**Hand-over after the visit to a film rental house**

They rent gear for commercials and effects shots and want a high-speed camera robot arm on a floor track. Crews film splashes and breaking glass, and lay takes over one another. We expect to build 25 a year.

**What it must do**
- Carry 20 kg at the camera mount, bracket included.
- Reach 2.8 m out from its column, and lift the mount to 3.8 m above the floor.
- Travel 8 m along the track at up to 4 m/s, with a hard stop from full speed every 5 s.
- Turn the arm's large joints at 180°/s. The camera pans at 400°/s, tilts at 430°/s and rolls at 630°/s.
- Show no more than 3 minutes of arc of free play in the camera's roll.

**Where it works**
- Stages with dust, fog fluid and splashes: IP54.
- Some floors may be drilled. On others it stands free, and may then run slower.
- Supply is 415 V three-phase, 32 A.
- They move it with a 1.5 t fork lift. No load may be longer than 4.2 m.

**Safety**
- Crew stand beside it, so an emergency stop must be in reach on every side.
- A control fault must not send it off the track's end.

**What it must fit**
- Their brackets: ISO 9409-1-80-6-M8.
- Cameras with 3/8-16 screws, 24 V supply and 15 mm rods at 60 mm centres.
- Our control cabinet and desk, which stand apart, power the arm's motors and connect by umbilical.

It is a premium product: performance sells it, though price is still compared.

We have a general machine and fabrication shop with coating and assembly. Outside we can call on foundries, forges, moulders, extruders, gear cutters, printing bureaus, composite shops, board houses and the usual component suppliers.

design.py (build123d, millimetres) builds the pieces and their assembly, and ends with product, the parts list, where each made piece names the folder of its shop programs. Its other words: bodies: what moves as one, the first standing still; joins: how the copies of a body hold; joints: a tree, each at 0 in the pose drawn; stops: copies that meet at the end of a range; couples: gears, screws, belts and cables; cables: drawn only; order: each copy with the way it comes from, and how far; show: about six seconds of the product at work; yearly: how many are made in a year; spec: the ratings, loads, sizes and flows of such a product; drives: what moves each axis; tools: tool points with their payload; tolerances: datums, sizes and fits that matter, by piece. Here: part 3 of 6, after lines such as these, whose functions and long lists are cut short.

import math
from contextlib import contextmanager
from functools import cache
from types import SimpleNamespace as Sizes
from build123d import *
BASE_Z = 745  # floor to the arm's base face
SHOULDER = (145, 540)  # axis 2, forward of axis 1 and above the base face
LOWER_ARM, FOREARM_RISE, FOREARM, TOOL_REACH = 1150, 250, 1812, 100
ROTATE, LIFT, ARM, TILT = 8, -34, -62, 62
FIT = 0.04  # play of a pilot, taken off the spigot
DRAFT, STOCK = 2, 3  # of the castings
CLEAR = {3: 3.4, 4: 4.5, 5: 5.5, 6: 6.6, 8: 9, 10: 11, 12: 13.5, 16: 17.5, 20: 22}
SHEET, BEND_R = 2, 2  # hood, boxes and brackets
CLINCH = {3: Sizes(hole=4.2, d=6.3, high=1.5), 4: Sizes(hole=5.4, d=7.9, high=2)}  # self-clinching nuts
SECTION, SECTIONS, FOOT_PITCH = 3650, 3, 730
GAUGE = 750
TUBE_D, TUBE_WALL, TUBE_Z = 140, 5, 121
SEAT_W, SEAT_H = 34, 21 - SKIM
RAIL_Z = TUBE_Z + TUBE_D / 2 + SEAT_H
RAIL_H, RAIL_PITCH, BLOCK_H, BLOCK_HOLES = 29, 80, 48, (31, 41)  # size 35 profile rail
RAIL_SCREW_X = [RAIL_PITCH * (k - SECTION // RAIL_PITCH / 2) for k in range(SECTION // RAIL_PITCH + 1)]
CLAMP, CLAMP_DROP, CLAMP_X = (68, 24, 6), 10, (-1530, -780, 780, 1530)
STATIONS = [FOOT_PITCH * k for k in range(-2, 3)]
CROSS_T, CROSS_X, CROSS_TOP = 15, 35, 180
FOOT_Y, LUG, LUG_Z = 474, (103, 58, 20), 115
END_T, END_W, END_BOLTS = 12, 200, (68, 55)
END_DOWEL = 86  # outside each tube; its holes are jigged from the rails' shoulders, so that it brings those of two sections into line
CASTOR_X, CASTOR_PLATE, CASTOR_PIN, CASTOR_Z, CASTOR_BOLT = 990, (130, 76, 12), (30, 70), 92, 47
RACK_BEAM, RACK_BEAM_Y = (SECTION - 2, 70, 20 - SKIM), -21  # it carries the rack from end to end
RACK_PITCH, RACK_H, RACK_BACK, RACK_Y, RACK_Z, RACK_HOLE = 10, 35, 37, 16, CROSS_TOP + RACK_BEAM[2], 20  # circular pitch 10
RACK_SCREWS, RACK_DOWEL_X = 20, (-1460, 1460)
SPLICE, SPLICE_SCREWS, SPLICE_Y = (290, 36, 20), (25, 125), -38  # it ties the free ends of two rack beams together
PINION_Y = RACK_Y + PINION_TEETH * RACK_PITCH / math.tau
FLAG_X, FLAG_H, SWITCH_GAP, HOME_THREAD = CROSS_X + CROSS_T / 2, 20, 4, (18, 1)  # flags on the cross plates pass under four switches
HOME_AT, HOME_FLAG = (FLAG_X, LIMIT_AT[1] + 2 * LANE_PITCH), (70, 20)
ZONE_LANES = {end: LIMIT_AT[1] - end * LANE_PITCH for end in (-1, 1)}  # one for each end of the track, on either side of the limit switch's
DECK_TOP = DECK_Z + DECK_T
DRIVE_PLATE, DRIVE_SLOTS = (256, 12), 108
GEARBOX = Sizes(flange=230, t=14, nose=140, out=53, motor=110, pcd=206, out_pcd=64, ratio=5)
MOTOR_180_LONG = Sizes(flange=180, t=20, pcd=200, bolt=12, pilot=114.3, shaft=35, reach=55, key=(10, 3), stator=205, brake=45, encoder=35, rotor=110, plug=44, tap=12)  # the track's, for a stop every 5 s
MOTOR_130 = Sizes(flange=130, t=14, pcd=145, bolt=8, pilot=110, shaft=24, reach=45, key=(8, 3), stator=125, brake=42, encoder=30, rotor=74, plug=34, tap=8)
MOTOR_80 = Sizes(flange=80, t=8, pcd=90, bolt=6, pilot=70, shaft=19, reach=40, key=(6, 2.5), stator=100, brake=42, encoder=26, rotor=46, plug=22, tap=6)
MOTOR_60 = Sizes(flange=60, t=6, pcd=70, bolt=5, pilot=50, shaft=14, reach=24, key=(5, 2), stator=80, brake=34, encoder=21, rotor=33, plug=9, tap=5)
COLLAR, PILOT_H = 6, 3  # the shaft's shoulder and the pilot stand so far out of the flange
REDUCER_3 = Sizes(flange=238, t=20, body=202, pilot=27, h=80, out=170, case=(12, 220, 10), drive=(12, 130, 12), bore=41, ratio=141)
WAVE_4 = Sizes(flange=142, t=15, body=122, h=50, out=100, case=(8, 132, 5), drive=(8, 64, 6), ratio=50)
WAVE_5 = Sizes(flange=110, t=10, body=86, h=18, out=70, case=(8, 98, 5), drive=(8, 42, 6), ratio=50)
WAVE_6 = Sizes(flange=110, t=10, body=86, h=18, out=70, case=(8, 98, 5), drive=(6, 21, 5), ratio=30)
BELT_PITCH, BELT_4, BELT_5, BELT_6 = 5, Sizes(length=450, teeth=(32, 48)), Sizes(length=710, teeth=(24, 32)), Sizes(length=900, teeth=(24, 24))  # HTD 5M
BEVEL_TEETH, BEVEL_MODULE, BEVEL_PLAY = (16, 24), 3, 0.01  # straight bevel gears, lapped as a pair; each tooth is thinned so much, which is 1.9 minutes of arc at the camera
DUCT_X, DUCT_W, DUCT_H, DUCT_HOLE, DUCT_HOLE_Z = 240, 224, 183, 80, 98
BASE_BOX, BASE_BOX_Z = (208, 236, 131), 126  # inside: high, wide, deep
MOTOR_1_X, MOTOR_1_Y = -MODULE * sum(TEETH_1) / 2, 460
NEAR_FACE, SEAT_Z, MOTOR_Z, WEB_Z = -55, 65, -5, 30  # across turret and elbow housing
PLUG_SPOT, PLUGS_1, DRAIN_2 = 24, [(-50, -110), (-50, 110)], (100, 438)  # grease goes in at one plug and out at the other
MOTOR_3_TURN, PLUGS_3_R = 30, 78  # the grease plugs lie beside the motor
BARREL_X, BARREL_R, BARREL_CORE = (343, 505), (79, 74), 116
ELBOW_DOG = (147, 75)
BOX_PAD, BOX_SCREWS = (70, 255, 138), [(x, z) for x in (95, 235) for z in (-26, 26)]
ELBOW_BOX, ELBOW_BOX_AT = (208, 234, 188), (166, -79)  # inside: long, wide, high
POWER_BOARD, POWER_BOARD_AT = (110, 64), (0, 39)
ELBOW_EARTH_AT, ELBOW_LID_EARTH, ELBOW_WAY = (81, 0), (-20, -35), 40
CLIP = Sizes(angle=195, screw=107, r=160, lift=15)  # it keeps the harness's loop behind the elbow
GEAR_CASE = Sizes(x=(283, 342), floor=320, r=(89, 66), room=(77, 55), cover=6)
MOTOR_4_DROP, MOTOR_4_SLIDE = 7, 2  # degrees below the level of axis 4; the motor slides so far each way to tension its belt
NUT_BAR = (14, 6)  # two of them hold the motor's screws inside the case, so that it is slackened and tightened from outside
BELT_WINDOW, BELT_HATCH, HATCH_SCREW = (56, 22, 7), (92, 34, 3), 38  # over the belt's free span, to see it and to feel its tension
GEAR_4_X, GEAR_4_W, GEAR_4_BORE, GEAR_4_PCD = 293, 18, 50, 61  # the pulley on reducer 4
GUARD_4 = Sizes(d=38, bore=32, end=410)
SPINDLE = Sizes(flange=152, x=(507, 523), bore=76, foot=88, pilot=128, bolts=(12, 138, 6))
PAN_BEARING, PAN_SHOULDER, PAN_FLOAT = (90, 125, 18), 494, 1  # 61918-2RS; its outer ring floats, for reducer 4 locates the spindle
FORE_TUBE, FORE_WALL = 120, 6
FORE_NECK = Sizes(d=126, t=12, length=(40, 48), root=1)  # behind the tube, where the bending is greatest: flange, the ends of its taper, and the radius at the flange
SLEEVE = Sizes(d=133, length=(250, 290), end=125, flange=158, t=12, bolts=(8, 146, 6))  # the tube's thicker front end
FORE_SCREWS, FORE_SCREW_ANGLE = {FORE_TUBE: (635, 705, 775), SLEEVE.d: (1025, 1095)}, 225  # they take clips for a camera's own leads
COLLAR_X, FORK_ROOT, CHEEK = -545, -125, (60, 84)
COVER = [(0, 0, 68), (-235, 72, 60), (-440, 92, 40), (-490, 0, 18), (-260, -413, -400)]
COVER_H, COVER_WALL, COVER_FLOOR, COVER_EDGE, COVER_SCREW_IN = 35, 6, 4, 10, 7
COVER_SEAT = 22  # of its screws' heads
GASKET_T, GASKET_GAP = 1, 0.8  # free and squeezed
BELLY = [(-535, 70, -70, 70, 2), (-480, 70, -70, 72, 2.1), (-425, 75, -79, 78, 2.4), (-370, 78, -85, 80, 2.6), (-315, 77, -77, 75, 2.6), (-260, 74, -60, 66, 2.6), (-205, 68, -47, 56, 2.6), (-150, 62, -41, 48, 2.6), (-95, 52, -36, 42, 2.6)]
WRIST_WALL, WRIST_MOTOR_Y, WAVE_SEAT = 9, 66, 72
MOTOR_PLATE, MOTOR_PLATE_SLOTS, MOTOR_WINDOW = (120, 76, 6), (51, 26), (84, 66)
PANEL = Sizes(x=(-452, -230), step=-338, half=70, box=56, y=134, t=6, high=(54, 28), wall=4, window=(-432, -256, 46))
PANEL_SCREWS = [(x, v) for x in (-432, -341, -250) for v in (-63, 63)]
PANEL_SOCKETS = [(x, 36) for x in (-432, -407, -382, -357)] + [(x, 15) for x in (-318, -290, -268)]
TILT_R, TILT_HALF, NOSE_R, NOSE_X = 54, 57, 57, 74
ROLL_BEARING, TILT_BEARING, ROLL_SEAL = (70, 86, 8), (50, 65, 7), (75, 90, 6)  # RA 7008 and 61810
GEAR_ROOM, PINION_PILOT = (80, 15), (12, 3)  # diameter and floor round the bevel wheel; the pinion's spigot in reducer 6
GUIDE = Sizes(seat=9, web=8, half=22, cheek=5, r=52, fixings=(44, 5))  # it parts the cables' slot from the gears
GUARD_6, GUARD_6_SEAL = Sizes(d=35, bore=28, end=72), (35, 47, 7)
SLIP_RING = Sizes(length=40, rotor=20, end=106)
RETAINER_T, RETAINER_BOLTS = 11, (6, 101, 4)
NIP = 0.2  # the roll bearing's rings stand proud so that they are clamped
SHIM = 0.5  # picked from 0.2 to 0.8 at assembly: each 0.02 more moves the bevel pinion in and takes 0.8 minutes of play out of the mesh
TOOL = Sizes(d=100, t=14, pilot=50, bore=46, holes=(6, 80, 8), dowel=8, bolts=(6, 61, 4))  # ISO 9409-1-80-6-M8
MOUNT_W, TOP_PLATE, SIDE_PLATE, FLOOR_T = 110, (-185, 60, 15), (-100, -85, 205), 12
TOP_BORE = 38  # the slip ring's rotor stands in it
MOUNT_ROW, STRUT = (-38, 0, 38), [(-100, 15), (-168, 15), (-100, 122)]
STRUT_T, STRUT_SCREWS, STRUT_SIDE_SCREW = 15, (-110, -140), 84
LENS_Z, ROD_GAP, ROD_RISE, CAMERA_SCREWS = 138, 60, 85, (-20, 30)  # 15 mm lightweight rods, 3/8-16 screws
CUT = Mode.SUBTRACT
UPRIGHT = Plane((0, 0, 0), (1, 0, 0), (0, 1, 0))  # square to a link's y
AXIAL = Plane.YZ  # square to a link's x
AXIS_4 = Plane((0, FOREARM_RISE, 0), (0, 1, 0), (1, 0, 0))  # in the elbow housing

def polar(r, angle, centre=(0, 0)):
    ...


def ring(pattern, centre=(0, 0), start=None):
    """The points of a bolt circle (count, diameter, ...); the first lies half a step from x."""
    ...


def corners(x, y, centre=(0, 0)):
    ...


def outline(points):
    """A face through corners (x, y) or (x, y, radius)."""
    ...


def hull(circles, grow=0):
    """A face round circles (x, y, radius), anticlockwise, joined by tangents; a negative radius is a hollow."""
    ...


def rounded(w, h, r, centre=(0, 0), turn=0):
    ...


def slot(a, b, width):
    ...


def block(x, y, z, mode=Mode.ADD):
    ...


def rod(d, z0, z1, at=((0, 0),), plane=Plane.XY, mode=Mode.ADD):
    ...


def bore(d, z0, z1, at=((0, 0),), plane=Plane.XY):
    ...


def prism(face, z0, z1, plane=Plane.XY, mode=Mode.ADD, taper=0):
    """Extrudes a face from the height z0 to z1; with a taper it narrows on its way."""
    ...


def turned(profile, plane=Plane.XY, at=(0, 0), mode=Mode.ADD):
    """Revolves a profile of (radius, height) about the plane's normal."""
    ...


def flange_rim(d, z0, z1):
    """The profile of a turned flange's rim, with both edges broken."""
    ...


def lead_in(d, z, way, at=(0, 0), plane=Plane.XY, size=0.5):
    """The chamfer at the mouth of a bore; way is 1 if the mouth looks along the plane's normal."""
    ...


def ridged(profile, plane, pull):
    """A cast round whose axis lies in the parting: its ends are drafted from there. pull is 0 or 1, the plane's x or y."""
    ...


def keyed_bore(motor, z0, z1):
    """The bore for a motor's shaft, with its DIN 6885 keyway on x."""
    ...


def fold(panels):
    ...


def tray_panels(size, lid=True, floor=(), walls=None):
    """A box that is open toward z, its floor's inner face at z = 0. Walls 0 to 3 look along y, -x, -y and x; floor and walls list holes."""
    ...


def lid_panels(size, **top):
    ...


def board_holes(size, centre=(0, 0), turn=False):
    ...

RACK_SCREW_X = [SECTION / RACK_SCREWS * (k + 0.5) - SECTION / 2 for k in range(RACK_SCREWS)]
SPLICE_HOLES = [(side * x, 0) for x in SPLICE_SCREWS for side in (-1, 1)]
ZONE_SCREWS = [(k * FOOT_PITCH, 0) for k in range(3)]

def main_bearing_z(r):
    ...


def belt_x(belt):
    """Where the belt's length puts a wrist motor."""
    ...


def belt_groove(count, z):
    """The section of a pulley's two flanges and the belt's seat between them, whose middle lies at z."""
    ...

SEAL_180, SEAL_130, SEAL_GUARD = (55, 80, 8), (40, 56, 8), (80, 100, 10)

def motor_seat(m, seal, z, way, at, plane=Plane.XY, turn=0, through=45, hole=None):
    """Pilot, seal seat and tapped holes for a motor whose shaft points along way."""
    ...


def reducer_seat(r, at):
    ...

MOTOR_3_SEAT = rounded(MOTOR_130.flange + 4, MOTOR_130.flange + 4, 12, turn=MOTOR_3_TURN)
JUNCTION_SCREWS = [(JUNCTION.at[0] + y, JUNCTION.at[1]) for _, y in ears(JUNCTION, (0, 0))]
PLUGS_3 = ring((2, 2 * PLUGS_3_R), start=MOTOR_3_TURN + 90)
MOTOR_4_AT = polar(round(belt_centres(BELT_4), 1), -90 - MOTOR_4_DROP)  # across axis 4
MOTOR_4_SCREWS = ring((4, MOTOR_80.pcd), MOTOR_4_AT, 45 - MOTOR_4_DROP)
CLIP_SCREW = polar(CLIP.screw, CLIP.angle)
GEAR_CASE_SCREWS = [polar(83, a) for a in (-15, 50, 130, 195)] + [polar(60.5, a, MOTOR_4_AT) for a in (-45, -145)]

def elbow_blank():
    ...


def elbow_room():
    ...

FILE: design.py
def make_elbow_housing():
    x0, x1 = BARREL_X
    with BuildPart() as p:
        add(elbow_blank())
        add(elbow_room(), mode=CUT)
        block((-150, 200), (-150, 150), (SEAT_Z, SEAT_Z + 10), CUT)
        block((BOX_PAD[0] - 2, BOX_PAD[1] + 2), (BOX_PAD[2], BOX_PAD[2] + 10), (-50, 50), CUT)
        bore(2 * BARREL_R[0] + 2, x0 - 10, x0, plane=AXIS_4)
        bore(2 * BARREL_R[0] + 2, x1, x1 + 10, plane=AXIS_4)
        prism(MOTOR_3_SEAT, MOTOR_Z - 6, MOTOR_Z, mode=CUT)
        motor_seat(MOTOR_130, SEAL_130, MOTOR_Z, 1, (0, 0), turn=MOTOR_3_TURN)
        reducer_seat(REDUCER_3, (0, 0))
        bore(PLUG_SPOT, MOTOR_Z - 6, MOTOR_Z, PLUGS_3)
        bore(12, MOTOR_Z, WEB_Z, PLUGS_3)
        bore(16, SEAT_Z, SEAT_Z - 30, [ELBOW_DOG])
        bore(6, NEAR_FACE, NEAR_FACE + 17, [CLIP_SCREW])
        bore(8, BOX_PAD[2], BOX_PAD[2] - 20, BOX_SCREWS, UPRIGHT)
        bore(6, BOX_PAD[2], BOX_PAD[2] - 17, [*JUNCTION_SCREWS, ELBOW_EARTH_AT], UPRIGHT)
        bore(WAVE_4.body, x0, x0 + 11, plane=AXIS_4)
        lead_in(WAVE_4.body, x0, -1, plane=AXIS_4)
        bore(5, x0, x0 + 16, ring(WAVE_4.case), AXIS_4)
        bore(PAN_BEARING[1], x1, PAN_SHOULDER - PAN_BEARING[2] - PAN_FLOAT, plane=AXIS_4)
        lead_in(PAN_BEARING[1], x1, 1, plane=AXIS_4, size=1)
    return p.part


def gear_case_outline(radii):
    return hull([(0, 0, radii[0]), (*MOTOR_4_AT, radii[1])])


def motor_4_slot(at, width):
    return slot(*[polar(way * MOTOR_4_SLIDE, -90 - MOTOR_4_DROP, at) for way in (-1, 1)], width)


def hatch_plane():
    """The middle of the case's flat upper side, level with the belt; its x runs along that side."""
    (large, small), span = GEAR_CASE.r, math.hypot(*MOTOR_4_AT)
    angle = math.degrees(math.acos((large - small) / span)) - 90 - MOTOR_4_DROP
    middle = polar((large + small) / 2, angle, [v / 2 for v in MOTOR_4_AT])
    return Plane((*middle, BELT_4_X), (*polar(1, angle + 90), 0), (*polar(1, angle), 0))


HATCH_SCREWS = [(x, 0) for x in (-HATCH_SCREW, HATCH_SCREW)]
NUT_BAR_HALF = MOTOR_80.pcd / 2 * math.sqrt(0.5)
NUT_BAR_HOLES = [(x, 0) for x in (-NUT_BAR_HALF, NUT_BAR_HALF)]


def make_belt_hatch():
    length, width, t = BELT_HATCH
    with BuildPart() as p:
        prism(rounded(length, width, 6), 0, t)
        bore(CLEAR[4], 0, t, HATCH_SCREWS)
    return p.part


def make_nut_bar():
    width, t = NUT_BAR
    with BuildPart() as p:
        prism(slot(*NUT_BAR_HOLES, width), 0, t)
        bore(MOTOR_80.bolt, 0, t, NUT_BAR_HOLES)
    return p.part


def make_gear_case():  # it is dry: the belt needs no grease, and reducer 4 is sealed
    g, (x0, x1) = GEAR_CASE, GEAR_CASE.x
    with BuildPart() as p:
        prism(gear_case_outline(g.r), x0, x1)
        prism(gear_case_outline(g.room), x0, g.floor, mode=CUT)
        bore(WAVE_4.flange, BARREL_X[0] - WAVE_4.t, x1)
        lead_in(WAVE_4.flange, x1, 1)
        bore(80, x0, x1)
        prism(motor_4_slot(MOTOR_4_AT, MOTOR_80.pilot + 0.1), x0, x1, mode=CUT)
        bore(CLEAR[5], g.floor, x1, ring(WAVE_4.case))
        for at in MOTOR_4_SCREWS:
            prism(motor_4_slot(at, CLEAR[6]), g.floor, x1, mode=CUT)
        bore(4, x0, x0 + 12, GEAR_CASE_SCREWS)
        prism(rounded(*BELT_WINDOW), 0, -15, hatch_plane(), CUT)
        bore(4, 0, -15, HATCH_SCREWS, hatch_plane())
    return p.part


def make_gear_cover():
    with BuildPart() as p:
        prism(gear_case_outline(GEAR_CASE.r), 0, GEAR_CASE.cover)
        bore(GUARD_4.d, 0, GEAR_CASE.cover)
        lead_in(GUARD_4.d, 0, -1)
        bore(CLEAR[4], 0, GEAR_CASE.cover, GEAR_CASE_SCREWS)
    return p.part


GUARD_4_L = GUARD_4.end - GEAR_CASE.x[0] + GEAR_CASE.cover


def guard_4_profile():
    r, inner = GUARD_4.d / 2, GUARD_4.bore / 2
    return [(inner + 1, -3), (r + 3, -3), (r + 3, 0), (r + 0.045, 0), (r + 0.045, 7), (r - 0.3, 8), (r - 0.3, GUARD_4_L), (inner + 1, GUARD_4_L), (inner, GUARD_4_L - 1), (inner, -2)]


def make_guard_tube_4():
    with BuildPart() as p:
        turned(guard_4_profile())
    return p.part


BELT_4_X = GEAR_4_X + GEAR_4_W / 2
PULLEY_4_SEAT = MOTOR_80.reach - COLLAR + 1  # of the washer on the shaft's end


def make_motor_pulley():  # its teeth are left off
    z = GEAR_CASE.x[1] - COLLAR - BELT_4_X
    with BuildPart() as p:
        turned([(0, 0), (18, 0), (18, z - 6), *belt_groove(BELT_4.teeth[0], z), (14, z + 6), (14, PULLEY_4_SEAT), (0, PULLEY_4_SEAT)])
        keyed_bore(MOTOR_80, 0, PULLEY_4_SEAT)
    return p.part


def make_reducer_pulley():  # its teeth are left off
    z, r = GEAR_4_W / 2, GEAR_4_BORE / 2
    with BuildPart() as p:
        turned([(r, 0), (36, 0), (36, z - 6), *belt_groove(BELT_4.teeth[1], z), (36, z + 6), (36, GEAR_4_W), (r + 0.5, GEAR_4_W), (r, GEAR_4_W - 0.5)])
        bore(CLEAR[5], 0, GEAR_4_W, ring((6, GEAR_4_PCD)))
    return p.part


def make_harness_clip():
    """A cushioned clip; x points away from axis 3."""
    reach = CLIP.r - CLIP.screw
    with BuildPart() as p:
        block((-8, reach), (-8, 8), (0, 2))
        rod(2 * CLIP.lift - 1, -8, 8, [(reach, CLIP.lift)], Plane.XZ)
        bore(22, -8, 8, [(reach, CLIP.lift)], Plane.XZ)
        bore(CLEAR[6], 0, 2)
    return p.part


SPINDLE_FOOT = BARREL_X[0] + WAVE_4.h


def spindle_profile():
    """A cone leads the forearm's bending from the bearing's shoulder into the flange."""
    s, (x0, x1), foot, seat = SPINDLE, SPINDLE.x, SPINDLE.foot / 2 - FIT / 2, PAN_BEARING[0] / 2
    return [(21, SPINDLE_FOOT), (foot - 1, SPINDLE_FOOT), (foot, SPINDLE_FOOT + 1), (foot, PAN_SHOULDER - 22), (seat, PAN_SHOULDER - 19), (seat, PAN_SHOULDER), (seat + 3.5, PAN_SHOULDER), (seat + 3.5, x0 - 11), (seat + 14.5, x0),
            *flange_rim(s.flange, x0, x1), (s.pilot / 2 + 0.5, x1), (s.pilot / 2, x1 - 0.5), (s.pilot / 2, x1 - 4), (s.bore / 2, x1 - 4), (s.bore / 2, SPINDLE_FOOT + 10), (21, SPINDLE_FOOT + 10)]


def make_spindle():
    with BuildPart() as p:
        turned(spindle_profile())
        bore(CLEAR[6], SPINDLE_FOOT, SPINDLE_FOOT + 10, ring(WAVE_4.drive))
        bore(6, *SPINDLE.x, ring(SPINDLE.bolts))
    return p.part


def elbow_box_panels():
    """Its x runs along the forearm, its y toward the arm's left side, and its z up."""
    (length, width, _), (x, z) = ELBOW_BOX, ELBOW_BOX_AT
    floor = [((u - x, v + z, 0), CLEAR[d]) for d, at in ((8, BOX_SCREWS), (6, [*JUNCTION_SCREWS, ELBOW_EARTH_AT])) for u, v in at] + [((*at, 0), CLINCH[3].hole) for at in board_holes(POWER_BOARD, POWER_BOARD_AT)]
    bore_z = FOREARM_RISE - BOX_PAD[2] - SHEET
    glands = [((length / 2, y, up), d + 0.5) for end, y, up, d in ELBOW_GLANDS if end > 0]
    panels = tray_panels(ELBOW_BOX, floor=floor, walls={3: [((length / 2, z, bore_z), ELBOW_WAY), *glands]})
    return panels[:2] + panels[3:]  # the rear wall is a plate of its own


ELBOW_GLANDS = [(-1, 42, 50, 40), (-1, -18, 50, 25), (1, 68, 172, 20)]  # end, across, up, thread
LID_SOCKETS = [(-15, 37), (55, 37)]


def elbow_lid_panels():
    return lid_panels(ELBOW_BOX, holes=[((*at, ELBOW_BOX[2]), 12.5) for at in LID_SOCKETS] + [((*ELBOW_LID_EARTH, ELBOW_BOX[2]), 6)])


def make_elbow_box():
    with BuildPart() as p:
        fold(elbow_box_panels())
    return p.part


def make_gland_plate():
    _, width, high = ELBOW_BOX
    with BuildPart() as p:
        prism(outline([(-width / 2 - SHEET, -SHEET, 4), (width / 2 + SHEET, -SHEET, 4), (width / 2 + SHEET, high, 4), (-width / 2 - SHEET, high, 4)]), 0, SHEET)
        for end, y, up, d in ELBOW_GLANDS:
            if end < 0:
                bore(d + 0.5, 0, SHEET, [(y, up)])
    return p.part


def make_elbow_lid():
    with BuildPart() as p:
        fold(elbow_lid_panels())
    return p.part


# ================================================================ Forearm and wrist
FORE_END = FOREARM + COLLAR_X
FORE_SIDE = Plane((0, 0, 0), (0, 0, 1), (*polar(1, FORE_SCREW_ANGLE), 0))


def forearm_profile():
    """From the rear spigot along the outside to the front one."""
    n, s, rear, front = FORE_NECK, SLEEVE, SPINDLE.x[1], FORE_END
    spigot = lambda face, out: [(FORE_TUBE / 2 - FORE_WALL, face + 3.5 * out), (SPINDLE.pilot / 2 - 0.53, face + 3.5 * out), (SPINDLE.pilot / 2 - 0.03, face + 3 * out), (SPINDLE.pilot / 2 - 0.03, face)]
    return [*spigot(rear, -1), *flange_rim(SPINDLE.flange, rear, rear + n.t), (n.d / 2, rear + n.t, n.root), (n.d / 2, rear + n.length[0]), (FORE_TUBE / 2, rear + n.length[1]),
            (FORE_TUBE / 2, front - s.length[1] - 2.5), (s.end / 2, front - s.length[1]), (s.d / 2, front - s.length[0]), (s.d / 2, front - s.t, n.root), *flange_rim(s.flange, front - s.t, front), *spigot(front, 1)[::-1]]


def make_forearm():  # one piece with both flanges; the peak torque of axis 3 stresses its tube to 38 MPa and its neck to 25
    with BuildPart() as p:
        turned(forearm_profile())
        bore(CLEAR[6], SPINDLE.x[1], SPINDLE.x[1] + FORE_NECK.t, ring(SPINDLE.bolts))
        bore(CLEAR[6], FORE_END - SLEEVE.t, FORE_END, ring(SLEEVE.bolts))
        bore(5, 0, FORE_TUBE, [(x, 0) for row in FORE_SCREWS.values() for x in row], FORE_SIDE)
    return p.part


def belly_section(x, half, low, high, fullness, wall=0):
    """A rounded section whose widest line lies on the parting."""
    edges = []
    for rise in (high - wall, low + wall):
        turns = [math.pi * k / 10 for k in range(11)]
        reach = [(abs(math.cos(t)) ** fullness + abs(math.sin(t)) ** fullness) ** (-1 / fullness) for t in turns]
        points = [Vector(x, rise * r * math.sin(t), (half - wall) * r * math.cos(t)) for t, r in zip(turns, reach)]
        way, lean = math.copysign(1, rise), math.tan(math.radians(DRAFT))
        edges.append(Edge.make_spline(points, [(0, way, -lean), (0, -way, -lean)]))
    return Face(Wire(edges))


def cover_screws():
    rim = hull(COVER, -COVER_SCREW_IN).outer_wire()
    spots = [(43, 43), (43, -43), (-130, 95), (-130, -25), (-342, 125), (-290, -6), (-482, 62), (-470, -10)]
    return [tuple(round(v, 1) for v in tuple(rim.closest_points(Vector(s))[0])[:2]) for s in spots]


def parted_slot(x0, x1, half, high):
    """The sand between two cheeks: it widens from the parting, up and down."""
    grow = high * math.tan(math.radians(DRAFT))
    with BuildPart(mode=Mode.PRIVATE) as p:
        for y in (high, -high):
            prism(rounded(x1 - x0 + 2 * grow, 2 * (half + grow), 12 + grow, ((x0 + x1) / 2, 0)), y, 0, UPRIGHT, taper=DRAFT)
    return p.part

def wrist_blank():
    lean = math.tan(math.radians(1.2))
    with BuildPart() as p:
        prism(hull(COVER), -100, 100)
        side = [(-80, CHEEK[1] + 5 - 80 * lean), (0, CHEEK[1] + 5), (140, CHEEK[1] + 5 - 140 * lean)]
        prism(outline(side + [(y, -z) for y, z in side[::-1]]), -600, 100, AXIAL, Mode.INTERSECT)
        loft([belly_section(*row) for row in BELLY])
        add(ridged([(0, COLLAR_X - 4), (SLEEVE.flange / 2, COLLAR_X - 4), (SLEEVE.flange / 2, COLLAR_X + 21, 3), (66, COLLAR_X + 26), (0, COLLAR_X + 26)], AXIAL, 0))
        prism(rounded(PANEL.x[1] - PANEL.x[0] - 6, 2 * PANEL.half + 4, 10, (sum(PANEL.x) / 2, 0)), PANEL.y - 10, PANEL.y + STOCK, UPRIGHT, taper=DRAFT)
        add(parted_slot(FORK_ROOT, 120, CHEEK[0], 130), mode=CUT)
    return p.part


def wrist_room():
    x0, x1, half = PANEL.window
    with BuildPart() as p:
        prism(hull(COVER, -WRIST_WALL - 2), 12 - CHEEK[1], CHEEK[1] - 12)
        loft([belly_section(*row, WRIST_WALL) for row in BELLY])
        block((FORK_ROOT - 16, 100), (-100, 150), (-100, 100), CUT)
        block((-600, COLLAR_X + 28), (-100, 150), (-100, 100), CUT)
        rod(FORE_TUBE - 2 * FORE_WALL, COLLAR_X - 10, COLLAR_X + 40, plane=AXIAL)
        rod(56, FORK_ROOT - 30, FORK_ROOT + 6, plane=AXIAL)
        prism(rounded(x1 - x0, 2 * half, 12, ((x0 + x1) / 2, 0)), 100, PANEL.y + STOCK, UPRIGHT)
    return p.part


WRIST_SIDES = [(-1, BELT_5), (1, BELT_6)]  # the left side drives axis 5, the right side axis 6
WRIST_CLAMP_HOLE = 8  # screws through both cheeks hold the casting while it is milled
WRIST_CLAMPS = {side: [(belt_x(belt), WRIST_MOTOR_Y + y) for y in (-18, 18)] for side, belt in WRIST_SIDES}  # in that side's window
WRIST_FRONT_CLAMPS = [(-165, 5), (-165, 70)]


def make_wrist_housing():
    with BuildPart() as p:
        add(wrist_blank())
        add(wrist_room(), mode=CUT)
        block((-600, COLLAR_X), (-100, 100), (-100, 100), CUT)
        block((-500, 0), (PANEL.y, PANEL.y + 10), (-100, 100), CUT)
        bore(SPINDLE.pilot, COLLAR_X, COLLAR_X + 4, plane=AXIAL)
        lead_in(SPINDLE.pilot, COLLAR_X, -1, plane=AXIAL)
        bore(6, COLLAR_X, COLLAR_X + 16.5, ring(SLEEVE.bolts), AXIAL)
        bore(5, PANEL.y, PANEL.y - 16, PANEL_SCREWS, UPRIGHT)
        for side, belt in WRIST_SIDES:
            face, motor = side * CHEEK[1], (belt_x(belt), WRIST_MOTOR_Y)
            block((-600, 100), (-100, 150), (face, face + side * 10), CUT)
            bore(WAVE_5.flange + 1, face, side * WAVE_SEAT)
            bore(WAVE_5.body, face, side * (CHEEK[0] - 2))
            lead_in(WAVE_5.body, side * WAVE_SEAT, side)
            bore(5, face, side * (CHEEK[0] - 2), ring(WAVE_5.case))
            prism(rounded(*MOTOR_WINDOW, 8, motor), face, face - side * 20, mode=CUT)
            bore(5, face, face - side * 14, corners(*MOTOR_PLATE_SLOTS, motor))
            bore(4, face, face - side * 11, cover_screws())
            bore(WRIST_CLAMP_HOLE, 0, face, WRIST_CLAMPS[-side] + WRIST_FRONT_CLAMPS)
    return p.part


def cover_pocket():
    with BuildSketch(mode=Mode.PRIVATE) as s:
        add(hull(COVER, -COVER_WALL))
        with Locations(*cover_screws()):
            Circle(6.5, mode=CUT)
        fillet([v for v in s.vertices() if any(abs(math.dist((v.X, v.Y), at) - 6.5) < 1e-3 for at in cover_screws())], 6.5)
    return s.face()


@cache
def make_right_cover():
    with BuildPart() as p:
        prism(hull(COVER), 0, COVER_H)
        fillet(p.edges().group_by(Axis.Z)[-1], COVER_EDGE)
        prism(cover_pocket(), 0, COVER_H - COVER_FLOOR, mode=CUT)
        bore(CLEAR[4], 0, COVER_H, cover_screws())
        bore(8, COVER_SEAT, COVER_H, cover_screws())
    return p.part


def make_cover_gasket():
    with BuildPart() as p:
        prism(hull(COVER), 0, GASKET_T)
        prism(cover_pocket(), 0, GASKET_T, mode=CUT)
        bore(CLEAR[4], 0, GASKET_T, cover_screws())
    return p.part


def make_left_cover():
    with BuildPart() as p:
        add(make_right_cover().mirror(Plane.XY))
    return p.part


def motor_plate_slots():
    return [slot((x - 2, y), (x + 2, y), CLEAR[5]) for x, y in corners(*MOTOR_PLATE_SLOTS)]


def make_motor_plate():  # its slots tension the belt
    length, width, t = MOTOR_PLATE
    with BuildPart() as p:
        prism(rounded(length, width, 8), 0, t)
        bore(MOTOR_60.pilot, 0, t)
        lead_in(MOTOR_60.pilot, 0, -1)
        bore(5, 0, t, ring((4, MOTOR_60.pcd)))
        for face in motor_plate_slots():
            prism(face, 0, t, mode=CUT)
    return p.part


def panel_rooms(grow):
    """The outlines of the connector panel's two storeys; grow is 0 outside and minus a wall inside."""
    (x0, x1), w = PANEL.x, 2 * (PANEL.box + grow)
    return [rounded(end - x0 + 2 * grow, w, 10 + grow, ((x0 + end) / 2, 0)) for end in (PANEL.step, x1)]


PANEL_FLANGE = rounded(PANEL.x[1] - PANEL.x[0], 2 * PANEL.half, 10, (sum(PANEL.x) / 2, 0))


def make_connector_panel():
    with BuildPart() as p:
        prism(PANEL_FLANGE, 0, PANEL.t)
        for face, high in zip(panel_rooms(0), PANEL.high):
            prism(face, 0, high)
        for face, high in zip(panel_rooms(-PANEL.wall), PANEL.high):
            prism(face, 0, high - PANEL.wall, mode=CUT)
        bore(CLEAR[5], 0, PANEL.t, PANEL_SCREWS)
        bore(12, -PANEL.box, PANEL.wall - PANEL.box, PANEL_SOCKETS, Plane.XZ)
    return p.part


def tilt_blank():
    with BuildPart() as p:
        add(ridged([(0, -TILT_HALF - 4), (TILT_R, -TILT_HALF - 4), (TILT_R, TILT_HALF + 4), (0, TILT_HALF + 4)], Plane.XY, 1))
        add(ridged([(0, 0), (TILT_R - 8, 0), (NOSE_R - 0.5, 42, 30), (NOSE_R - 0.5, NOSE_X + 4), (0, NOSE_X + 4)], AXIAL, 0))
        add(parted_slot(-80, GUIDE.seat - STOCK - 2, GUIDE.half - STOCK - 1, 60), mode=CUT)
    return p.part


def tilt_room():
    r = GEAR_ROOM[0] / 2 - 2
    with BuildPart() as p:
        rod(58, 16 - TILT_HALF, TILT_HALF + 8)
        turned([(0, GEAR_ROOM[1] + STOCK), (r, GEAR_ROOM[1] + STOCK, 4), (r, NOSE_X + 8), (0, NOSE_X + 8)], AXIAL)
    return p.part


TILT_SEAT, NOSE_FACE = WAVE_SEAT - WAVE_5.h, NOSE_X - NIP
TILT_BEARING_Z = TILT_SEAT - 2 - TILT_BEARING[2]
GUIDE_SCREWS, GUIDE_DOWELS = corners(*GUIDE.fixings)[::2], corners(*GUIDE.fixings)[1::2]
GUIDE_DOWEL_HOLE = 4.05  # the guide slips over its two dowels


def make_tilt_body():
    with BuildPart() as p:
        add(tilt_blank())
        add(tilt_room(), mode=CUT)
        block((NOSE_FACE, 100), (-70, 70), (-70, 70), CUT)
        for side in (-1, 1):
            block((-70, 70), (-70, 70), (side * TILT_HALF, side * 70), CUT)
        bore(WAVE_5.out, -TILT_HALF, -TILT_SEAT)
        lead_in(WAVE_5.out, -TILT_HALF, -1)
        bore(54, 10 - TILT_SEAT, -38)
        bore(CLEAR[6], -TILT_HALF, -38, ring(WAVE_5.drive))
        bore(WAVE_6.out + 4, TILT_SEAT - 1, TILT_HALF)
        bore(TILT_BEARING[1], TILT_BEARING_Z - 1, TILT_HALF)  # the outer ring floats
        lead_in(TILT_BEARING[1], TILT_SEAT - 1, 1)
        bore(ROLL_BEARING[1], NOSE_X - ROLL_BEARING[2], NOSE_X, plane=AXIAL)
        lead_in(ROLL_BEARING[1], NOSE_FACE, 1, plane=AXIAL)
        bore(4, NOSE_X, NOSE_X - 13, ring(RETAINER_BOLTS), AXIAL)
        bore(GEAR_ROOM[0], GEAR_ROOM[1], NOSE_X, plane=AXIAL)
        block((-70, GUIDE.seat), (-70, 70), (-GUIDE.half, GUIDE.half), CUT)
        bore(4, GUIDE.seat, GUIDE.seat + 12, GUIDE_SCREWS, AXIAL)
        bore(4, GUIDE.seat, GUIDE.seat + 8, GUIDE_DOWELS, AXIAL)
    return p.part


GUIDE_OUTLINE = outline([(GUIDE.seat, -GUIDE.r), (GUIDE.seat, GUIDE.r), (-GUIDE.r, GUIDE.r, GUIDE.r - 2), (-GUIDE.r, -GUIDE.r, GUIDE.r - 2)])
GUIDE_FLOOR = GUIDE.seat - GUIDE.web


def make_cable_guide():  # the camera's cables swing between its cheeks; it goes in with liquid gasket and shuts the gears' grease in
    inner = GUIDE.half - GUIDE.cheek
    with BuildPart() as p:
        prism(GUIDE_OUTLINE, FIT - GUIDE.half, GUIDE.half - FIT)
        block((-70, GUIDE_FLOOR), (-70, 70), (-inner, inner), CUT)
        bore(GUARD_6.d, GUIDE_FLOOR, GUIDE.seat, plane=AXIAL)
        lead_in(GUARD_6.d, GUIDE.seat, 1, plane=AXIAL)
        bore(CLEAR[4], GUIDE_FLOOR, GUIDE.seat, GUIDE_SCREWS, AXIAL)
        bore(GUIDE_DOWEL_HOLE, GUIDE_FLOOR, GUIDE.seat, GUIDE_DOWELS, AXIAL)
    return p.part


def guard_6_profile():
    r, inner, end = GUARD_6.d / 2, GUARD_6.bore / 2, GUARD_6.end
    return [(inner + 2, GUIDE_FLOOR), (r - 0.5, GUIDE_FLOOR), (r + 0.025, GUIDE_FLOOR + 1), (r + 0.025, GUIDE.seat), (r, GUIDE.seat + 1), (r, end - 2), (r - 0.7, end), (inner + 0.5, end), (inner, end - 0.5), (inner, GUIDE_FLOOR + 4)]


def make_guard_tube_6():  # the bevel wheel's inner seal runs on it
    with BuildPart() as p:
        turned(guard_6_profile())
    return p.part


def make_slip_ring_case():
    end = GUARD_6.end
    with BuildPart() as p:
        rod(GUARD_6.bore - FIT, end - SLIP_RING.length, end)
        rod(GUARD_6.d, end, end + 3)
        bore(SLIP_RING.rotor + 0.1, end - SLIP_RING.length + 4, end + 3)
        bore(SLIP_RING.rotor + 3.1, end - 8.05, end - 1.95)
    return p.part


def make_slip_ring_rotor():
    with BuildPart() as p:
        rod(SLIP_RING.rotor, GUARD_6.end - SLIP_RING.length + 4.05, SLIP_RING.end)
        rod(SLIP_RING.rotor + 3, GUARD_6.end - 8, GUARD_6.end - 2)
    return p.part


# ---------------------------------------------------------------- The bevel gears of axis 6; z runs from the cones' apex along each one's axis
def on_cone(own, other, rise, share=1):
    """(radius, z) of the point that lies rise modules over the pitch cone, at a share of the way from the apex to the heel."""
    cone = math.atan2(own, other)
    return share * BEVEL_MODULE * (own / 2 + rise * math.cos(cone)), share * BEVEL_MODULE * (other / 2 - rise * math.sin(cone))


def bevel_flank(own, other, shares):
    """Points of a gap's flank at the heel, at shares of the way from root to tip: the 20 degree involute of the back cone. The gap lies on x."""
    cone = math.atan2(own, other)
    pitch = own / 2 / math.cos(cone)
    base, points = pitch * math.cos(math.radians(20)), []
    involute = lambda r: math.sqrt((r / base) ** 2 - 1) - math.acos(base / r)
    for rise in (2.4 * share - 1.25 for share in shares):
        half = (math.pi / 2 + BEVEL_PLAY / BEVEL_MODULE) / (2 * pitch) - involute(pitch) + involute(max(pitch + rise, base))
        radius, z = on_cone(own, other, rise)
        points.append(Vector(*polar(radius, math.degrees(half / math.cos(cone))), z))
    return points


def bevel_gap(own, other, z0, z1):
    """The room between two teeth, drawn toward the apex, between two heights."""
    def section(z):
        flanks = [[Vector(p.X, side * p.Y, p.Z) * (z / p.Z) for p in bevel_flank(own, other, [k / 10 for k in range(11)])] for side in (-1, 1)]
        return Wire([*[Edge.make_spline(flank) for flank in flanks], *[Edge.make_line(flanks[0][k], flanks[1][k]) for k in (0, -1)]])
    return Solid.make_loft([section(z0), section(z1)], ruled=True)


BEVEL_PINION = Sizes(toe=29.5, heel=38, r=26, neck=20, heads=TILT_SEAT - 16)
BEVEL_WHEEL = Sizes(toe=0.79, r=37.5, bore=45, waist=(62, 36, 58))  # the toe as a share of the cone; the waist's diameter and ends


def bevel_pinion_profile():
    g, (tip, z), r, face = BEVEL_PINION, on_cone(*BEVEL_TEETH, 1), TILT_BEARING[0] / 2, TILT_SEAT - SHIM
    pilot, end = PINION_PILOT[0] / 2 - 0.01, TILT_SEAT + PINION_PILOT[1]
    return [(0, g.toe), (g.toe * tip / z, g.toe), (g.r, g.r * z / tip), (g.r, g.heel), (g.neck, g.heel), (g.neck, TILT_BEARING_Z - 3), (r + 2, TILT_BEARING_Z - 3), (r + 2, TILT_BEARING_Z), (r + 0.005, TILT_BEARING_Z),
            (r + 0.005, face - 1), (r - 0.5, face), (pilot, face), (pilot, end - 0.5), (pilot - 0.5, end), (0, end)]


def make_bevel_pinion():  # its bearing goes on from the back, against the shoulder behind the teeth
    g, count = BEVEL_PINION, BEVEL_TEETH[0]
    gap = bevel_gap(*BEVEL_TEETH, g.toe - 1, g.heel + 1)
    with BuildPart() as p:
        turned(bevel_pinion_profile())
        with PolarLocations(0, count, 180 / count):
            add(gap, mode=CUT)
        bore(CLEAR[5], g.toe, TILT_SEAT, ring(WAVE_6.drive))
        bore(9, g.toe, g.heads, ring(WAVE_6.drive))
    return p.part


def bevel_wheel_profile():
    g, teeth_of = BEVEL_WHEEL, BEVEL_TEETH[::-1]
    (tip, z), floor, r, seat, (waist, z0, z1) = on_cone(*teeth_of, 1, g.toe), on_cone(*teeth_of, -1.5, g.toe), ROLL_BEARING[0] / 2 - 0.015, NOSE_X - ROLL_BEARING[2], g.waist
    _, seal, wide = GUARD_6_SEAL
    return [(g.bore / 2, floor[1]), floor, (tip, z), (g.r, g.r * z / tip), (g.r, z0), (waist / 2, z0), (waist / 2, z1), (g.r, z1), (g.r, seat), (r, seat), (r, NOSE_FACE - 0.5), (r - 0.5, NOSE_FACE),
            (26.5, NOSE_FACE), (26, NOSE_FACE - 0.5), (26, NOSE_X - 4), (seal / 2, NOSE_X - 4), (seal / 2, NOSE_X - 4 - wide), (g.bore / 2, NOSE_X - 4 - wide)]


def make_bevel_wheel():
    gap = bevel_gap(*BEVEL_TEETH[::-1], bevel_wheel_profile()[2][1] - 1, BEVEL_WHEEL.waist[1])
    with BuildPart() as p:
        turned(bevel_wheel_profile())
        with PolarLocations(0, BEVEL_TEETH[1]):
            add(gap, mode=CUT)
        bore(4, NOSE_X, NOSE_X - 15, ring(TOOL.bolts, start=0))
    return p.part


RETAINER_PROFILE = [(40.5, 0), (NOSE_R - 0.5, 0), (NOSE_R - 0.5, RETAINER_T - 1), (NOSE_R - 1.5, RETAINER_T), (ROLL_SEAL[1] / 2 + 0.5, RETAINER_T), (ROLL_SEAL[1] / 2, RETAINER_T - 0.5), (ROLL_SEAL[1] / 2, RETAINER_T - 7), (40.5, RETAINER_T - 7)]
TOOL_NECK = NOSE_X - TOOL_REACH
TOOL_PROFILE = [(TOOL.bore / 2, TOOL_NECK - 3.5), (25.5, TOOL_NECK - 3.5), (26 - FIT / 2, TOOL_NECK - 3), (26 - FIT / 2, TOOL_NECK), (ROLL_SEAL[0] / 2 - 0.5, TOOL_NECK), (ROLL_SEAL[0] / 2, TOOL_NECK + 1), (ROLL_SEAL[0] / 2, -TOOL.t), (TOOL.d / 2, -TOOL.t),
                (TOOL.d / 2, -1), (TOOL.d / 2 - 1, 0), (TOOL.pilot / 2 + 0.5, 0), (TOOL.pilot / 2, -0.5), (TOOL.pilot / 2, -6), (TOOL.bore / 2, -6)]
TOOL_HOLES, TOOL_DOWEL = ring(TOOL.holes), polar(TOOL.holes[1] / 2, 0)


def make_bearing_retainer():
    with BuildPart() as p:
        turned(RETAINER_PROFILE)
        bore(CLEAR[4], 0, RETAINER_T, ring(RETAINER_BOLTS))
        bore(8, RETAINER_T - 5, RETAINER_T, ring(RETAINER_BOLTS))
    return p.part


def make_tool_flange():
    with BuildPart() as p:
        turned(TOOL_PROFILE)
        bore(8, -TOOL.t, 0, TOOL_HOLES)
        bore(TOOL.dowel, -8, 0, [TOOL_DOWEL])
        bore(CLEAR[4], TOOL_NECK, 0, ring(TOOL.bolts, start=0))
        bore(8, -9, 0, ring(TOOL.bolts, start=0))
    return p.part


# ================================================================ Camera mount
SIDE_X = sum(SIDE_PLATE[:2]) / 2
SIDE_SCREWS = [(SIDE_X, y) for y in MOUNT_ROW]
TOP_OUTLINE = outline([(TOP_PLATE[1], MOUNT_W / 2, 30), (SIDE_PLATE[0] - 5, MOUNT_W / 2, 10), (TOP_PLATE[0], 22, 10), (TOP_PLATE[0], -22, 10), (SIDE_PLATE[0] - 5, -MOUNT_W / 2, 10), (TOP_PLATE[1], -MOUNT_W / 2, 30)])


DOWEL_SLOT = slot(*[(TOOL_DOWEL[0] + x, 0) for x in (-1, 1)], TOOL.dowel + FIT)  # the spigot centres, the dowel only clocks


def make_camera_top_plate():
    t = TOP_PLATE[2]
    with BuildPart() as p:
        prism(TOP_OUTLINE, 0, t)
        rod(TOOL.pilot - FIT, -5, 0)
        bore(TOP_BORE, -5, t)
        bore(CLEAR[8], 0, t, TOOL_HOLES + SIDE_SCREWS)
        bore(15, t - 8.5, t, TOOL_HOLES)
        prism(DOWEL_SLOT, 0, t, mode=CUT)
        bore(CLEAR[6], 0, t, [(x, 0) for x in STRUT_SCREWS])
    return p.part


SIDE_WINDOW = rounded(56, 70, 14, (0, 140))


def make_camera_side_plate():
    x0, x1, bottom = SIDE_PLATE
    with BuildPart() as p:
        block((x0, x1), (-MOUNT_W / 2, MOUNT_W / 2), (TOP_PLATE[2], bottom))
        prism(SIDE_WINDOW, x0, x1, AXIAL, CUT)
        bore(8, TOP_PLATE[2], TOP_PLATE[2] + 21, SIDE_SCREWS)
        bore(8, bottom, bottom - 23, SIDE_SCREWS)
        bore(CLEAR[6], x0, x1, [(0, STRUT_SIDE_SCREW)], AXIAL)
        bore(11, x1 - 7, x1, [(0, STRUT_SIDE_SCREW)], AXIAL)
    return p.part


FLOOR_OUTLINE = rounded(TOP_PLATE[1] - SIDE_PLATE[0], MOUNT_W, 4, ((TOP_PLATE[1] + SIDE_PLATE[0]) / 2, 0))


def make_camera_floor_plate():
    with BuildPart() as p:
        prism(FLOOR_OUTLINE, 0, FLOOR_T)
        bore(CLEAR[8], 0, FLOOR_T, SIDE_SCREWS)
        bore(10.5, 0, FLOOR_T, [(0, y) for y in CAMERA_SCREWS])
    return p.part


STRUT_OUTLINE = outline([STRUT[0], STRUT[1], (STRUT[1][0], STRUT[1][1] + 5), (STRUT[2][0] - 5, STRUT[2][1]), STRUT[2]])
STRUT_WINDOW = outline([(-106, 36, 4.5), (-145, 36, 4.5), (-121, 74, 4.5), (-106, 74, 4.5)])


def make_camera_strut():
    with BuildPart() as p:
        prism(STRUT_OUTLINE, -STRUT_T / 2, STRUT_T / 2, Plane.XZ)
        prism(STRUT_WINDOW, -STRUT_T, STRUT_T, Plane.XZ, CUT)
        bore(6, TOP_PLATE[2], TOP_PLATE[2] + 15, [(x, 0) for x in STRUT_SCREWS])
        bore(6, SIDE_PLATE[0], SIDE_PLATE[0] - 15, [(0, STRUT_SIDE_SCREW)], AXIAL)
    return p.part


RODS = [(x, LENS_Z - ROD_RISE) for x in (-ROD_GAP / 2, ROD_GAP / 2)]
LENS_MOUNT = 70  # Plane.XZ looks along the lens


def make_camera():
    bottom = SIDE_PLATE[2]
    with BuildPart() as p:
        prism(rounded(136, 134, 14, (-6, bottom - 67)), -115, LENS_MOUNT - 12, Plane.XZ)
        prism(rounded(110, 46, 8, (-2, LENS_Z - 82)), -60, LENS_MOUNT - 12, Plane.XZ)  # rod bracket and top cage
        prism(rounded(96, 100, 8, (-6, bottom - 67)), -160, -115, Plane.XZ)  # battery
        rod(96, LENS_MOUNT - 12, LENS_MOUNT, [(0, LENS_Z)], Plane.XZ)
        rod(16, LENS_MOUNT - 12, LENS_MOUNT - 4, [(-60, LENS_Z - 48), (48, LENS_Z - 48), (-60, LENS_Z + 52)], Plane.XZ)
        for z in range(LENS_Z - 44, LENS_Z + 48, 16):  # vents
            block((58, 62), (20, 95), (z, z + 6), CUT)
        bore(54, LENS_MOUNT - 14, LENS_MOUNT, [(0, LENS_Z)], Plane.XZ)  # PL mount
        bore(15, LENS_MOUNT - 42, LENS_MOUNT - 12, RODS, Plane.XZ)
        bore(9.525, bottom - 10, bottom, [(0, y) for y in CAMERA_SCREWS])
    return p.part


def make_lens():  # its focus and iris rings, which the lens motors turn, are drawn as one with it
    with BuildPart() as p:
        turned([(0, -12), (26.98, -12), (26.98, 0), (44, 0), (44, 20), (50, 24), (50, 36), (53, 36), (53, 48), (50, 48), (50, 76), (53, 76), (53, 88), (50, 88), (50, 104), (57, 112), (57, 140), (52, 140), (44, 126), (30, 126), (28, 120), (16, 127, 30), (0, 127)])
    return p.part


def make_lens_rod():
    with BuildPart() as p:
        rod(14.98, 0, 150)
    return p.part


def make_lens_motor():
    """x points from the rod to the lens."""
    gear = (math.hypot(ROD_GAP / 2, ROD_RISE) - math.sqrt(69.1**2 - 26**2), 26)
    with BuildPart() as p:
        prism(hull([(0, 0, 13), (gear[0] - 6, gear[1], 14), (-12, 34, 14)]), -32, -1)
        rod(8, -1, 0, [gear])
        rod(32, 0, 10, [gear])
        bore(15, -32, 0)
    return p.part


def make_camera_screw():
    with BuildPart() as p:
        rod(9.525, -FLOOR_T - 8, 0)
        rod(18, 0, 4)
        block((-9, 9), (-1, 1), (2, 4), CUT)
    return p.part


# ================================================================ Where each copy stands, in the order of assembly
FLIP = Rot(180, 0, 0)
FLOOR, BASE = Pos(0, 0, 0), Pos(0, 0, BASE_Z)
SPIN = BASE * Rot(0, 0, 180 + ROTATE)
TURRET = SPIN * Rot(90, 0, 0)
LOWER = TURRET * Pos(*SHOULDER) * Rot(0, 0, 90 - LIFT)
ELBOW = LOWER * Pos(LOWER_ARM, 0) * Rot(0, 0, ARM - 90)
PAN = ELBOW * AXIS_4.location
WRIST = ELBOW * Pos(FOREARM, FOREARM_RISE)
TILTED = WRIST * Rot(0, 0, -TILT)
NOSE_AXIS = TILTED * AXIAL.location
FLANGE = NOSE_AXIS * Pos(0, 0, TOOL_REACH)
DRIVE = Pos(0, PINION_Y, DECK_TOP + DRIVE_PLATE[1]) * FLIP
BASE_BOX_AT = BASE * Plane((-DUCT_X - SHEET, 0, BASE_BOX_Z), (0, 0, 1), (-1, 0, 0)).location
BOX_FLOOR = ELBOW * UPRIGHT.offset(BOX_PAD[2] + SHEET).location
ELBOW_BOX_PLACE = BOX_FLOOR * Pos(ELBOW_BOX_AT[0], -ELBOW_BOX_AT[1])
PANEL_AT = WRIST * UPRIGHT.offset(PANEL.y).location
HOODS = {"front": FLOOR, "right": Rot(0, 0, 90), "rear": Rot(0, 0, 180), "left": Rot(0, 0, -90)}
MOTORS = {"track": DRIVE * Pos(0, 0, -GEARBOX.motor) * Rot(0, 0, 180), 1: SPIN * Pos(MOTOR_1_X, 0, MOTOR_1_Y) * Rot(0, 180, 0), 2: TURRET * Pos(*SHOULDER, MOTOR_Z) * Rot(0, 0, -90),
          3: ELBOW * Pos(0, 0, MOTOR_Z) * Rot(0, 0, MOTOR_3_TURN + 180), 4: PAN * Pos(*MOTOR_4_AT, GEAR_CASE.x[1]) * Rot(0, 0, -MOTOR_4_DROP) * FLIP,
          5: WRIST * Pos(belt_x(BELT_5), WRIST_MOTOR_Y, -CHEEK[1]) * FLIP, 6: WRIST * Pos(belt_x(BELT_6), WRIST_MOTOR_Y, CHEEK[1]) * Rot(0, 0, 180)}
UP, DOWN, RIGHT, LEFT, NEAR, FAR = (0, 0, 1), (0, 0, -1), (1, 0, 0), (-1, 0, 0), (0, -1, 0), (0, 1, 0)
PLACES, BODIES, JOINS, FASTENERS, STEPS = {}, {}, [], {}, [[]]


def point(frame, *at):
    return [round(v, 3) for v in (frame * Pos(*at)).position]


def heading(frame, way=UP):
    return tuple(round(v, 6) + 0.0 for v in (frame * Pos(*way)).position - frame.position)


def spots(frame, points, z=0, turn=FLOOR):
    return [frame * Pos(*p, z) * turn for p in points]


def copy(piece, body, place):
    PLACES.setdefault(piece, []).append(place)
    name = f"{piece}-{len(PLACES[piece])}"
    BODIES.setdefault(body, []).append(name)
    return name


def fit(piece, body, places, way=UP, travel=60, own=True):
    """Puts copies in place. They come from way: in their own frame, or in the product's if own is False."""
    places, steps = places if isinstance(places, list) else [places], {}
    names = [copy(piece, body, place) for place in places]
    for name, place in zip(names, places):
        steps.setdefault(heading(place, way) if own else tuple(way), []).append(name)
    STEPS[-1] += [{"put": put, "from": list(way), "travel": travel} for way, put in steps.items()]
    return names


def fit_each(fitter, *args, places, **more):
    """Copies that stand round a tube go in one by one."""
    for place in places:
        fitter(*args, [place], **more)


def by_way_of(*moves):
    """Gives the last step further moves, from where its first one ends."""
    step = STEPS[-1][-1]
    first = Vector(step.pop("from")) * step.pop("travel")
    step["path"] = [[round(v, 3) for v in move] for move in (first, *moves)]


def fit_unit(parts, way, travel):
    """Puts the parts of one bought unit in place together."""
    names = [copy(*part) for part in parts]
    STEPS[-1].append({"put": names, "from": list(way), "travel": travel})
    return names


@contextmanager
def bench(name, way, travel):
    """What is fitted inside is built aside, and then put in place as one."""
    STEPS.append([])
    yield
    steps = STEPS.pop()
    STEPS[-1] += [{"group": name, "steps": steps}, {"put": ["@" + name], "from": list(way), "travel": travel}]


def join(how, these, those):
    """Joins pair by pair; a single copy on one side is joined to all on the other."""
    count = max(len(these), len(those))
    JOINS.extend([a, b, how] for a, b in zip(these * (count // len(these)), those * (count // len(those))))


def screws(d, length, body, places, kind="Cap screw", lock=False):
    name = f"{kind} M{d}x{length}" + ", thread lock" * lock
    FASTENERS[name] = {"Cap screw": "ISO4762", "Button screw": "ISO7380", "Hex bolt": "ISO4017"}[kind] + f" M{d}x{length}"
    return fit(name, body, places, travel=length + 5)


def fit_motor(axis, m, body, travel=90):
    size, at = "180 long" if m is MOTOR_180_LONG else m.flange, MOTORS[axis]
    return fit_unit([(f"Motor {size} stator", body, at), (f"Motor {size} rotor", f"rotor {axis}", at), (f"Motor {size} brake", body, at), (f"Motor {size} encoder", body, at)], heading(at, DOWN), travel)


def motor_screws(axis, m, body, length):
    screws(m.bolt, length, body, spots(MOTORS[axis], ring((4, m.pcd)), -m.t, FLIP))


def fit_cycloid(n, r, case, output, gear):
    """case, output and gear are (body, place)."""
    parts = [(f"Reducer {n} case", *case), (f"Reducer {n} output", *output), (f"Reducer {n} input", *gear)]
    names = fit_unit(parts + [(f"Reducer {n} main bearing", case[0], case[1] * Pos(0, 0, z)) for z in main_bearing_z(r)], heading(case[1]), 100)
    STEPS[-1].append({"put": [copy(f"O-ring {n}", case[0], case[1] * Pos(0, 0, -r.pilot / 2))], "from": list(heading(case[1], DOWN)), "travel": 40})
    return names


def fit_gland(d, body, place, wall):
    fit(f"Gland M{d}", body, place, travel=20)
    fit(f"Gland nut M{d}", body, place * Pos(0, 0, -wall) * FLIP, travel=15)


def fit_earth(body, place, length):
    fit("Earth lug", body, place, travel=20)
    screws(6, length, body, [place * Pos(0, 0, 1.5)], lock=True)


def fit_earth_stud(body, place, sheet):
    """place is on the sheet's inner face, which is masked there."""
    join("press", fit("Clinch stud", body, place * Pos(0, 0, -SHEET), DOWN, 20), sheet)
    fit("Earth lug", body, place, travel=20)
    fit("Nut M6", body, place * Pos(0, 0, 1.5), travel=20)


def fit_clinch_nuts(d, body, sheet, places):
    """places are on the sheet's outer face, where the screws go in."""
    join("press", fit(f"Clinch nut M{d}", body, [at * Pos(0, 0, -SHEET) * FLIP for at in places], travel=10), sheet)


def fit_stop_pins(body, places):
    pins = fit("Stop pin", body, places, travel=30)
    join("press", fit("Stop sleeve", body, [at * Pos(0, 0, 16) for at in places]), pins)


def fit_board(name, body, place, size):
    fit(name, body, place, travel=20)
    screws(3, 6, body, spots(place, board_holes(size), 1.6), "Button screw")


def build_track_section(k):
    at, sides = Pos(SECTION * (k - SECTIONS // 2), 0, 0), (-1, 1)
    facing = {-1: at, 1: at * Rot(0, 0, 180)}  # what looks outward from the near tube, and from the far one
    with bench(f"track section {k + 1}", UP, 300):
        plates = fit("Cross plate", "track", [at * AXIAL.offset(x + CROSS_X).location for x in STATIONS], UP, 200, False)
        for side in sides:
            y, out = side * GAUGE / 2, facing[side]
            tube = fit("Track tube", "track", at * Pos(0, y, TUBE_Z), travel=150)
            join("weld", plates, tube)  # MIG fillets throughout
            join("weld", fit("End flange", "track", [at * Rot(0, 0, a) * AXIAL.offset(SECTION / 2 - END_T).location * Pos(s * y, TUBE_Z) * Rot(0, 0, 90 - 90 * s * side) for a, s in ((0, 1), (180, -1))]), tube)
            for hand in ("Left", "Right"):
                join("weld", fit(hand + " rail seat", "track", out * Pos(0, -GAUGE / 2, RAIL_Z - SEAT_H)), tube)
            lugs = fit("Foot lug", "track", [at * Pos(x, side * FOOT_Y, LUG_Z) for x in STATIONS], (0, side, 0), 80)
            join("weld", lugs, plates)
            join("weld", lugs, tube)
            castors = spots(out * Plane.XZ.offset(GAUGE / 2 + TUBE_D / 2).location, [(x, CASTOR_Z) for x in (-CASTOR_X, CASTOR_X)])
            pads = fit("Castor plate", "track", castors)
            join("weld", pads, tube)
            join("weld", fit("Castor pin", "track", [c * Pos(0, -CASTOR_PIN[1] / 2, CASTOR_PLATE[2] + CASTOR_PIN[0] / 2) * Rot(-90, 0, 0) for c in castors], (0, side, 0), 40, False), pads)
        join("weld", fit("Rack beam", "track", at * Pos(0, RACK_BEAM_Y, CROSS_TOP)), plates)
        if k == SECTIONS // 2:
            join("weld", fit("Home flag", "track", Pos(*HOME_AT, CROSS_TOP)), plates[2:3])
        elif k in (0, SECTIONS - 1):
            end = 1 if k else -1
            flag = at * Pos(FLAG_X - end * FOOT_PITCH, ZONE_LANES[end], CROSS_TOP) * Rot(0, 0, 90 - 90 * end)
            with bench(f"flags {k + 1}", UP, 60):
                join("weld", fit("Zone flag", "track", flag), fit("Limit flag", "track", flag))
            screws(6, 25, "track", spots(flag, ZONE_SCREWS, FLAG_H - 7))
        feet = [(x, side * FOOT_Y) for x in STATIONS for side in sides]
        fit("Levelling foot", "track", spots(at, feet), DOWN, 100)
        fit("Nut M20", "track", spots(at, feet, LUG_Z + LUG[2]))
        for side in sides:
            out = facing[side]
            screws(12, 20, "track", spots(out * Plane.XZ.offset(GAUGE / 2 + TUBE_D / 2 + CASTOR_PLATE[2]).location, [(x + dx, CASTOR_Z - 20) for x in (-CASTOR_X, CASTOR_X) for dx in (-CASTOR_BOLT, CASTOR_BOLT)]), "Hex bolt")
            clamps = spots(out * Plane.XZ.offset(GAUGE / 2 + SEAT_W / 2).location, [(x, RAIL_Z - CLAMP_DROP) for x in CLAMP_X])
            fit("Guide rail", "track", at * Pos(0, side * GAUGE / 2, RAIL_Z))
            fit("Rail clamp", "track", clamps, travel=20)
            screws(6, 16, "track", [c * Pos(0, 0, CLAMP[2]) for c in clamps], "Button screw")
            screws(8, 30, "track", spots(at, [(x, side * GAUGE / 2) for x in RAIL_SCREW_X], RAIL_Z + RAIL_H - 12))
        fit("Rack", "track", at * Pos(0, RACK_Y, RACK_Z))
        screws(10, 40, "track", spots(at, [(x, RACK_Y - RACK_HOLE) for x in RACK_SCREW_X], RACK_Z + RACK_H - 11))
        join("press", fit("Dowel 8x50", "track", spots(at, [(x, RACK_Y - RACK_HOLE) for x in RACK_DOWEL_X], RACK_Z + RACK_H - 50)), [f"Rack beam-{k + 1}"])
    if k:
        face, splice = at * Rot(0, 0, 180) * AXIAL.offset(SECTION / 2).location, at * Pos(-SECTION / 2, SPLICE_Y, CROSS_TOP - SPLICE[2])
        dowels = fit("Dowel 12x24", "track", spots(face, [(-side * (GAUGE / 2 + END_DOWEL), TUBE_Z) for side in sides], -END_T), travel=30)
        join("press", dowels, [f"End flange-{4 * k + n}" for n in (2, 4)])
        bolt_flanges(face, END_T, 40)
        fit("Rack splice", "track", splice, NEAR)
        screws(10, 35, "track", spots(splice, SPLICE_HOLES, SPLICE[2] + RACK_BEAM[2]))


def bolt_flanges(face, outer, length):
    holes = [p for y in (-GAUGE / 2, GAUGE / 2) for p in corners(*END_BOLTS, (y, TUBE_Z))]
    fit_each(screws, 12, length, "track", places=spots(face, holes, outer), kind="Hex bolt")
    fit_each(fit, "Nut M12", "track", places=spots(face, holes, -END_T, FLIP), travel=25)
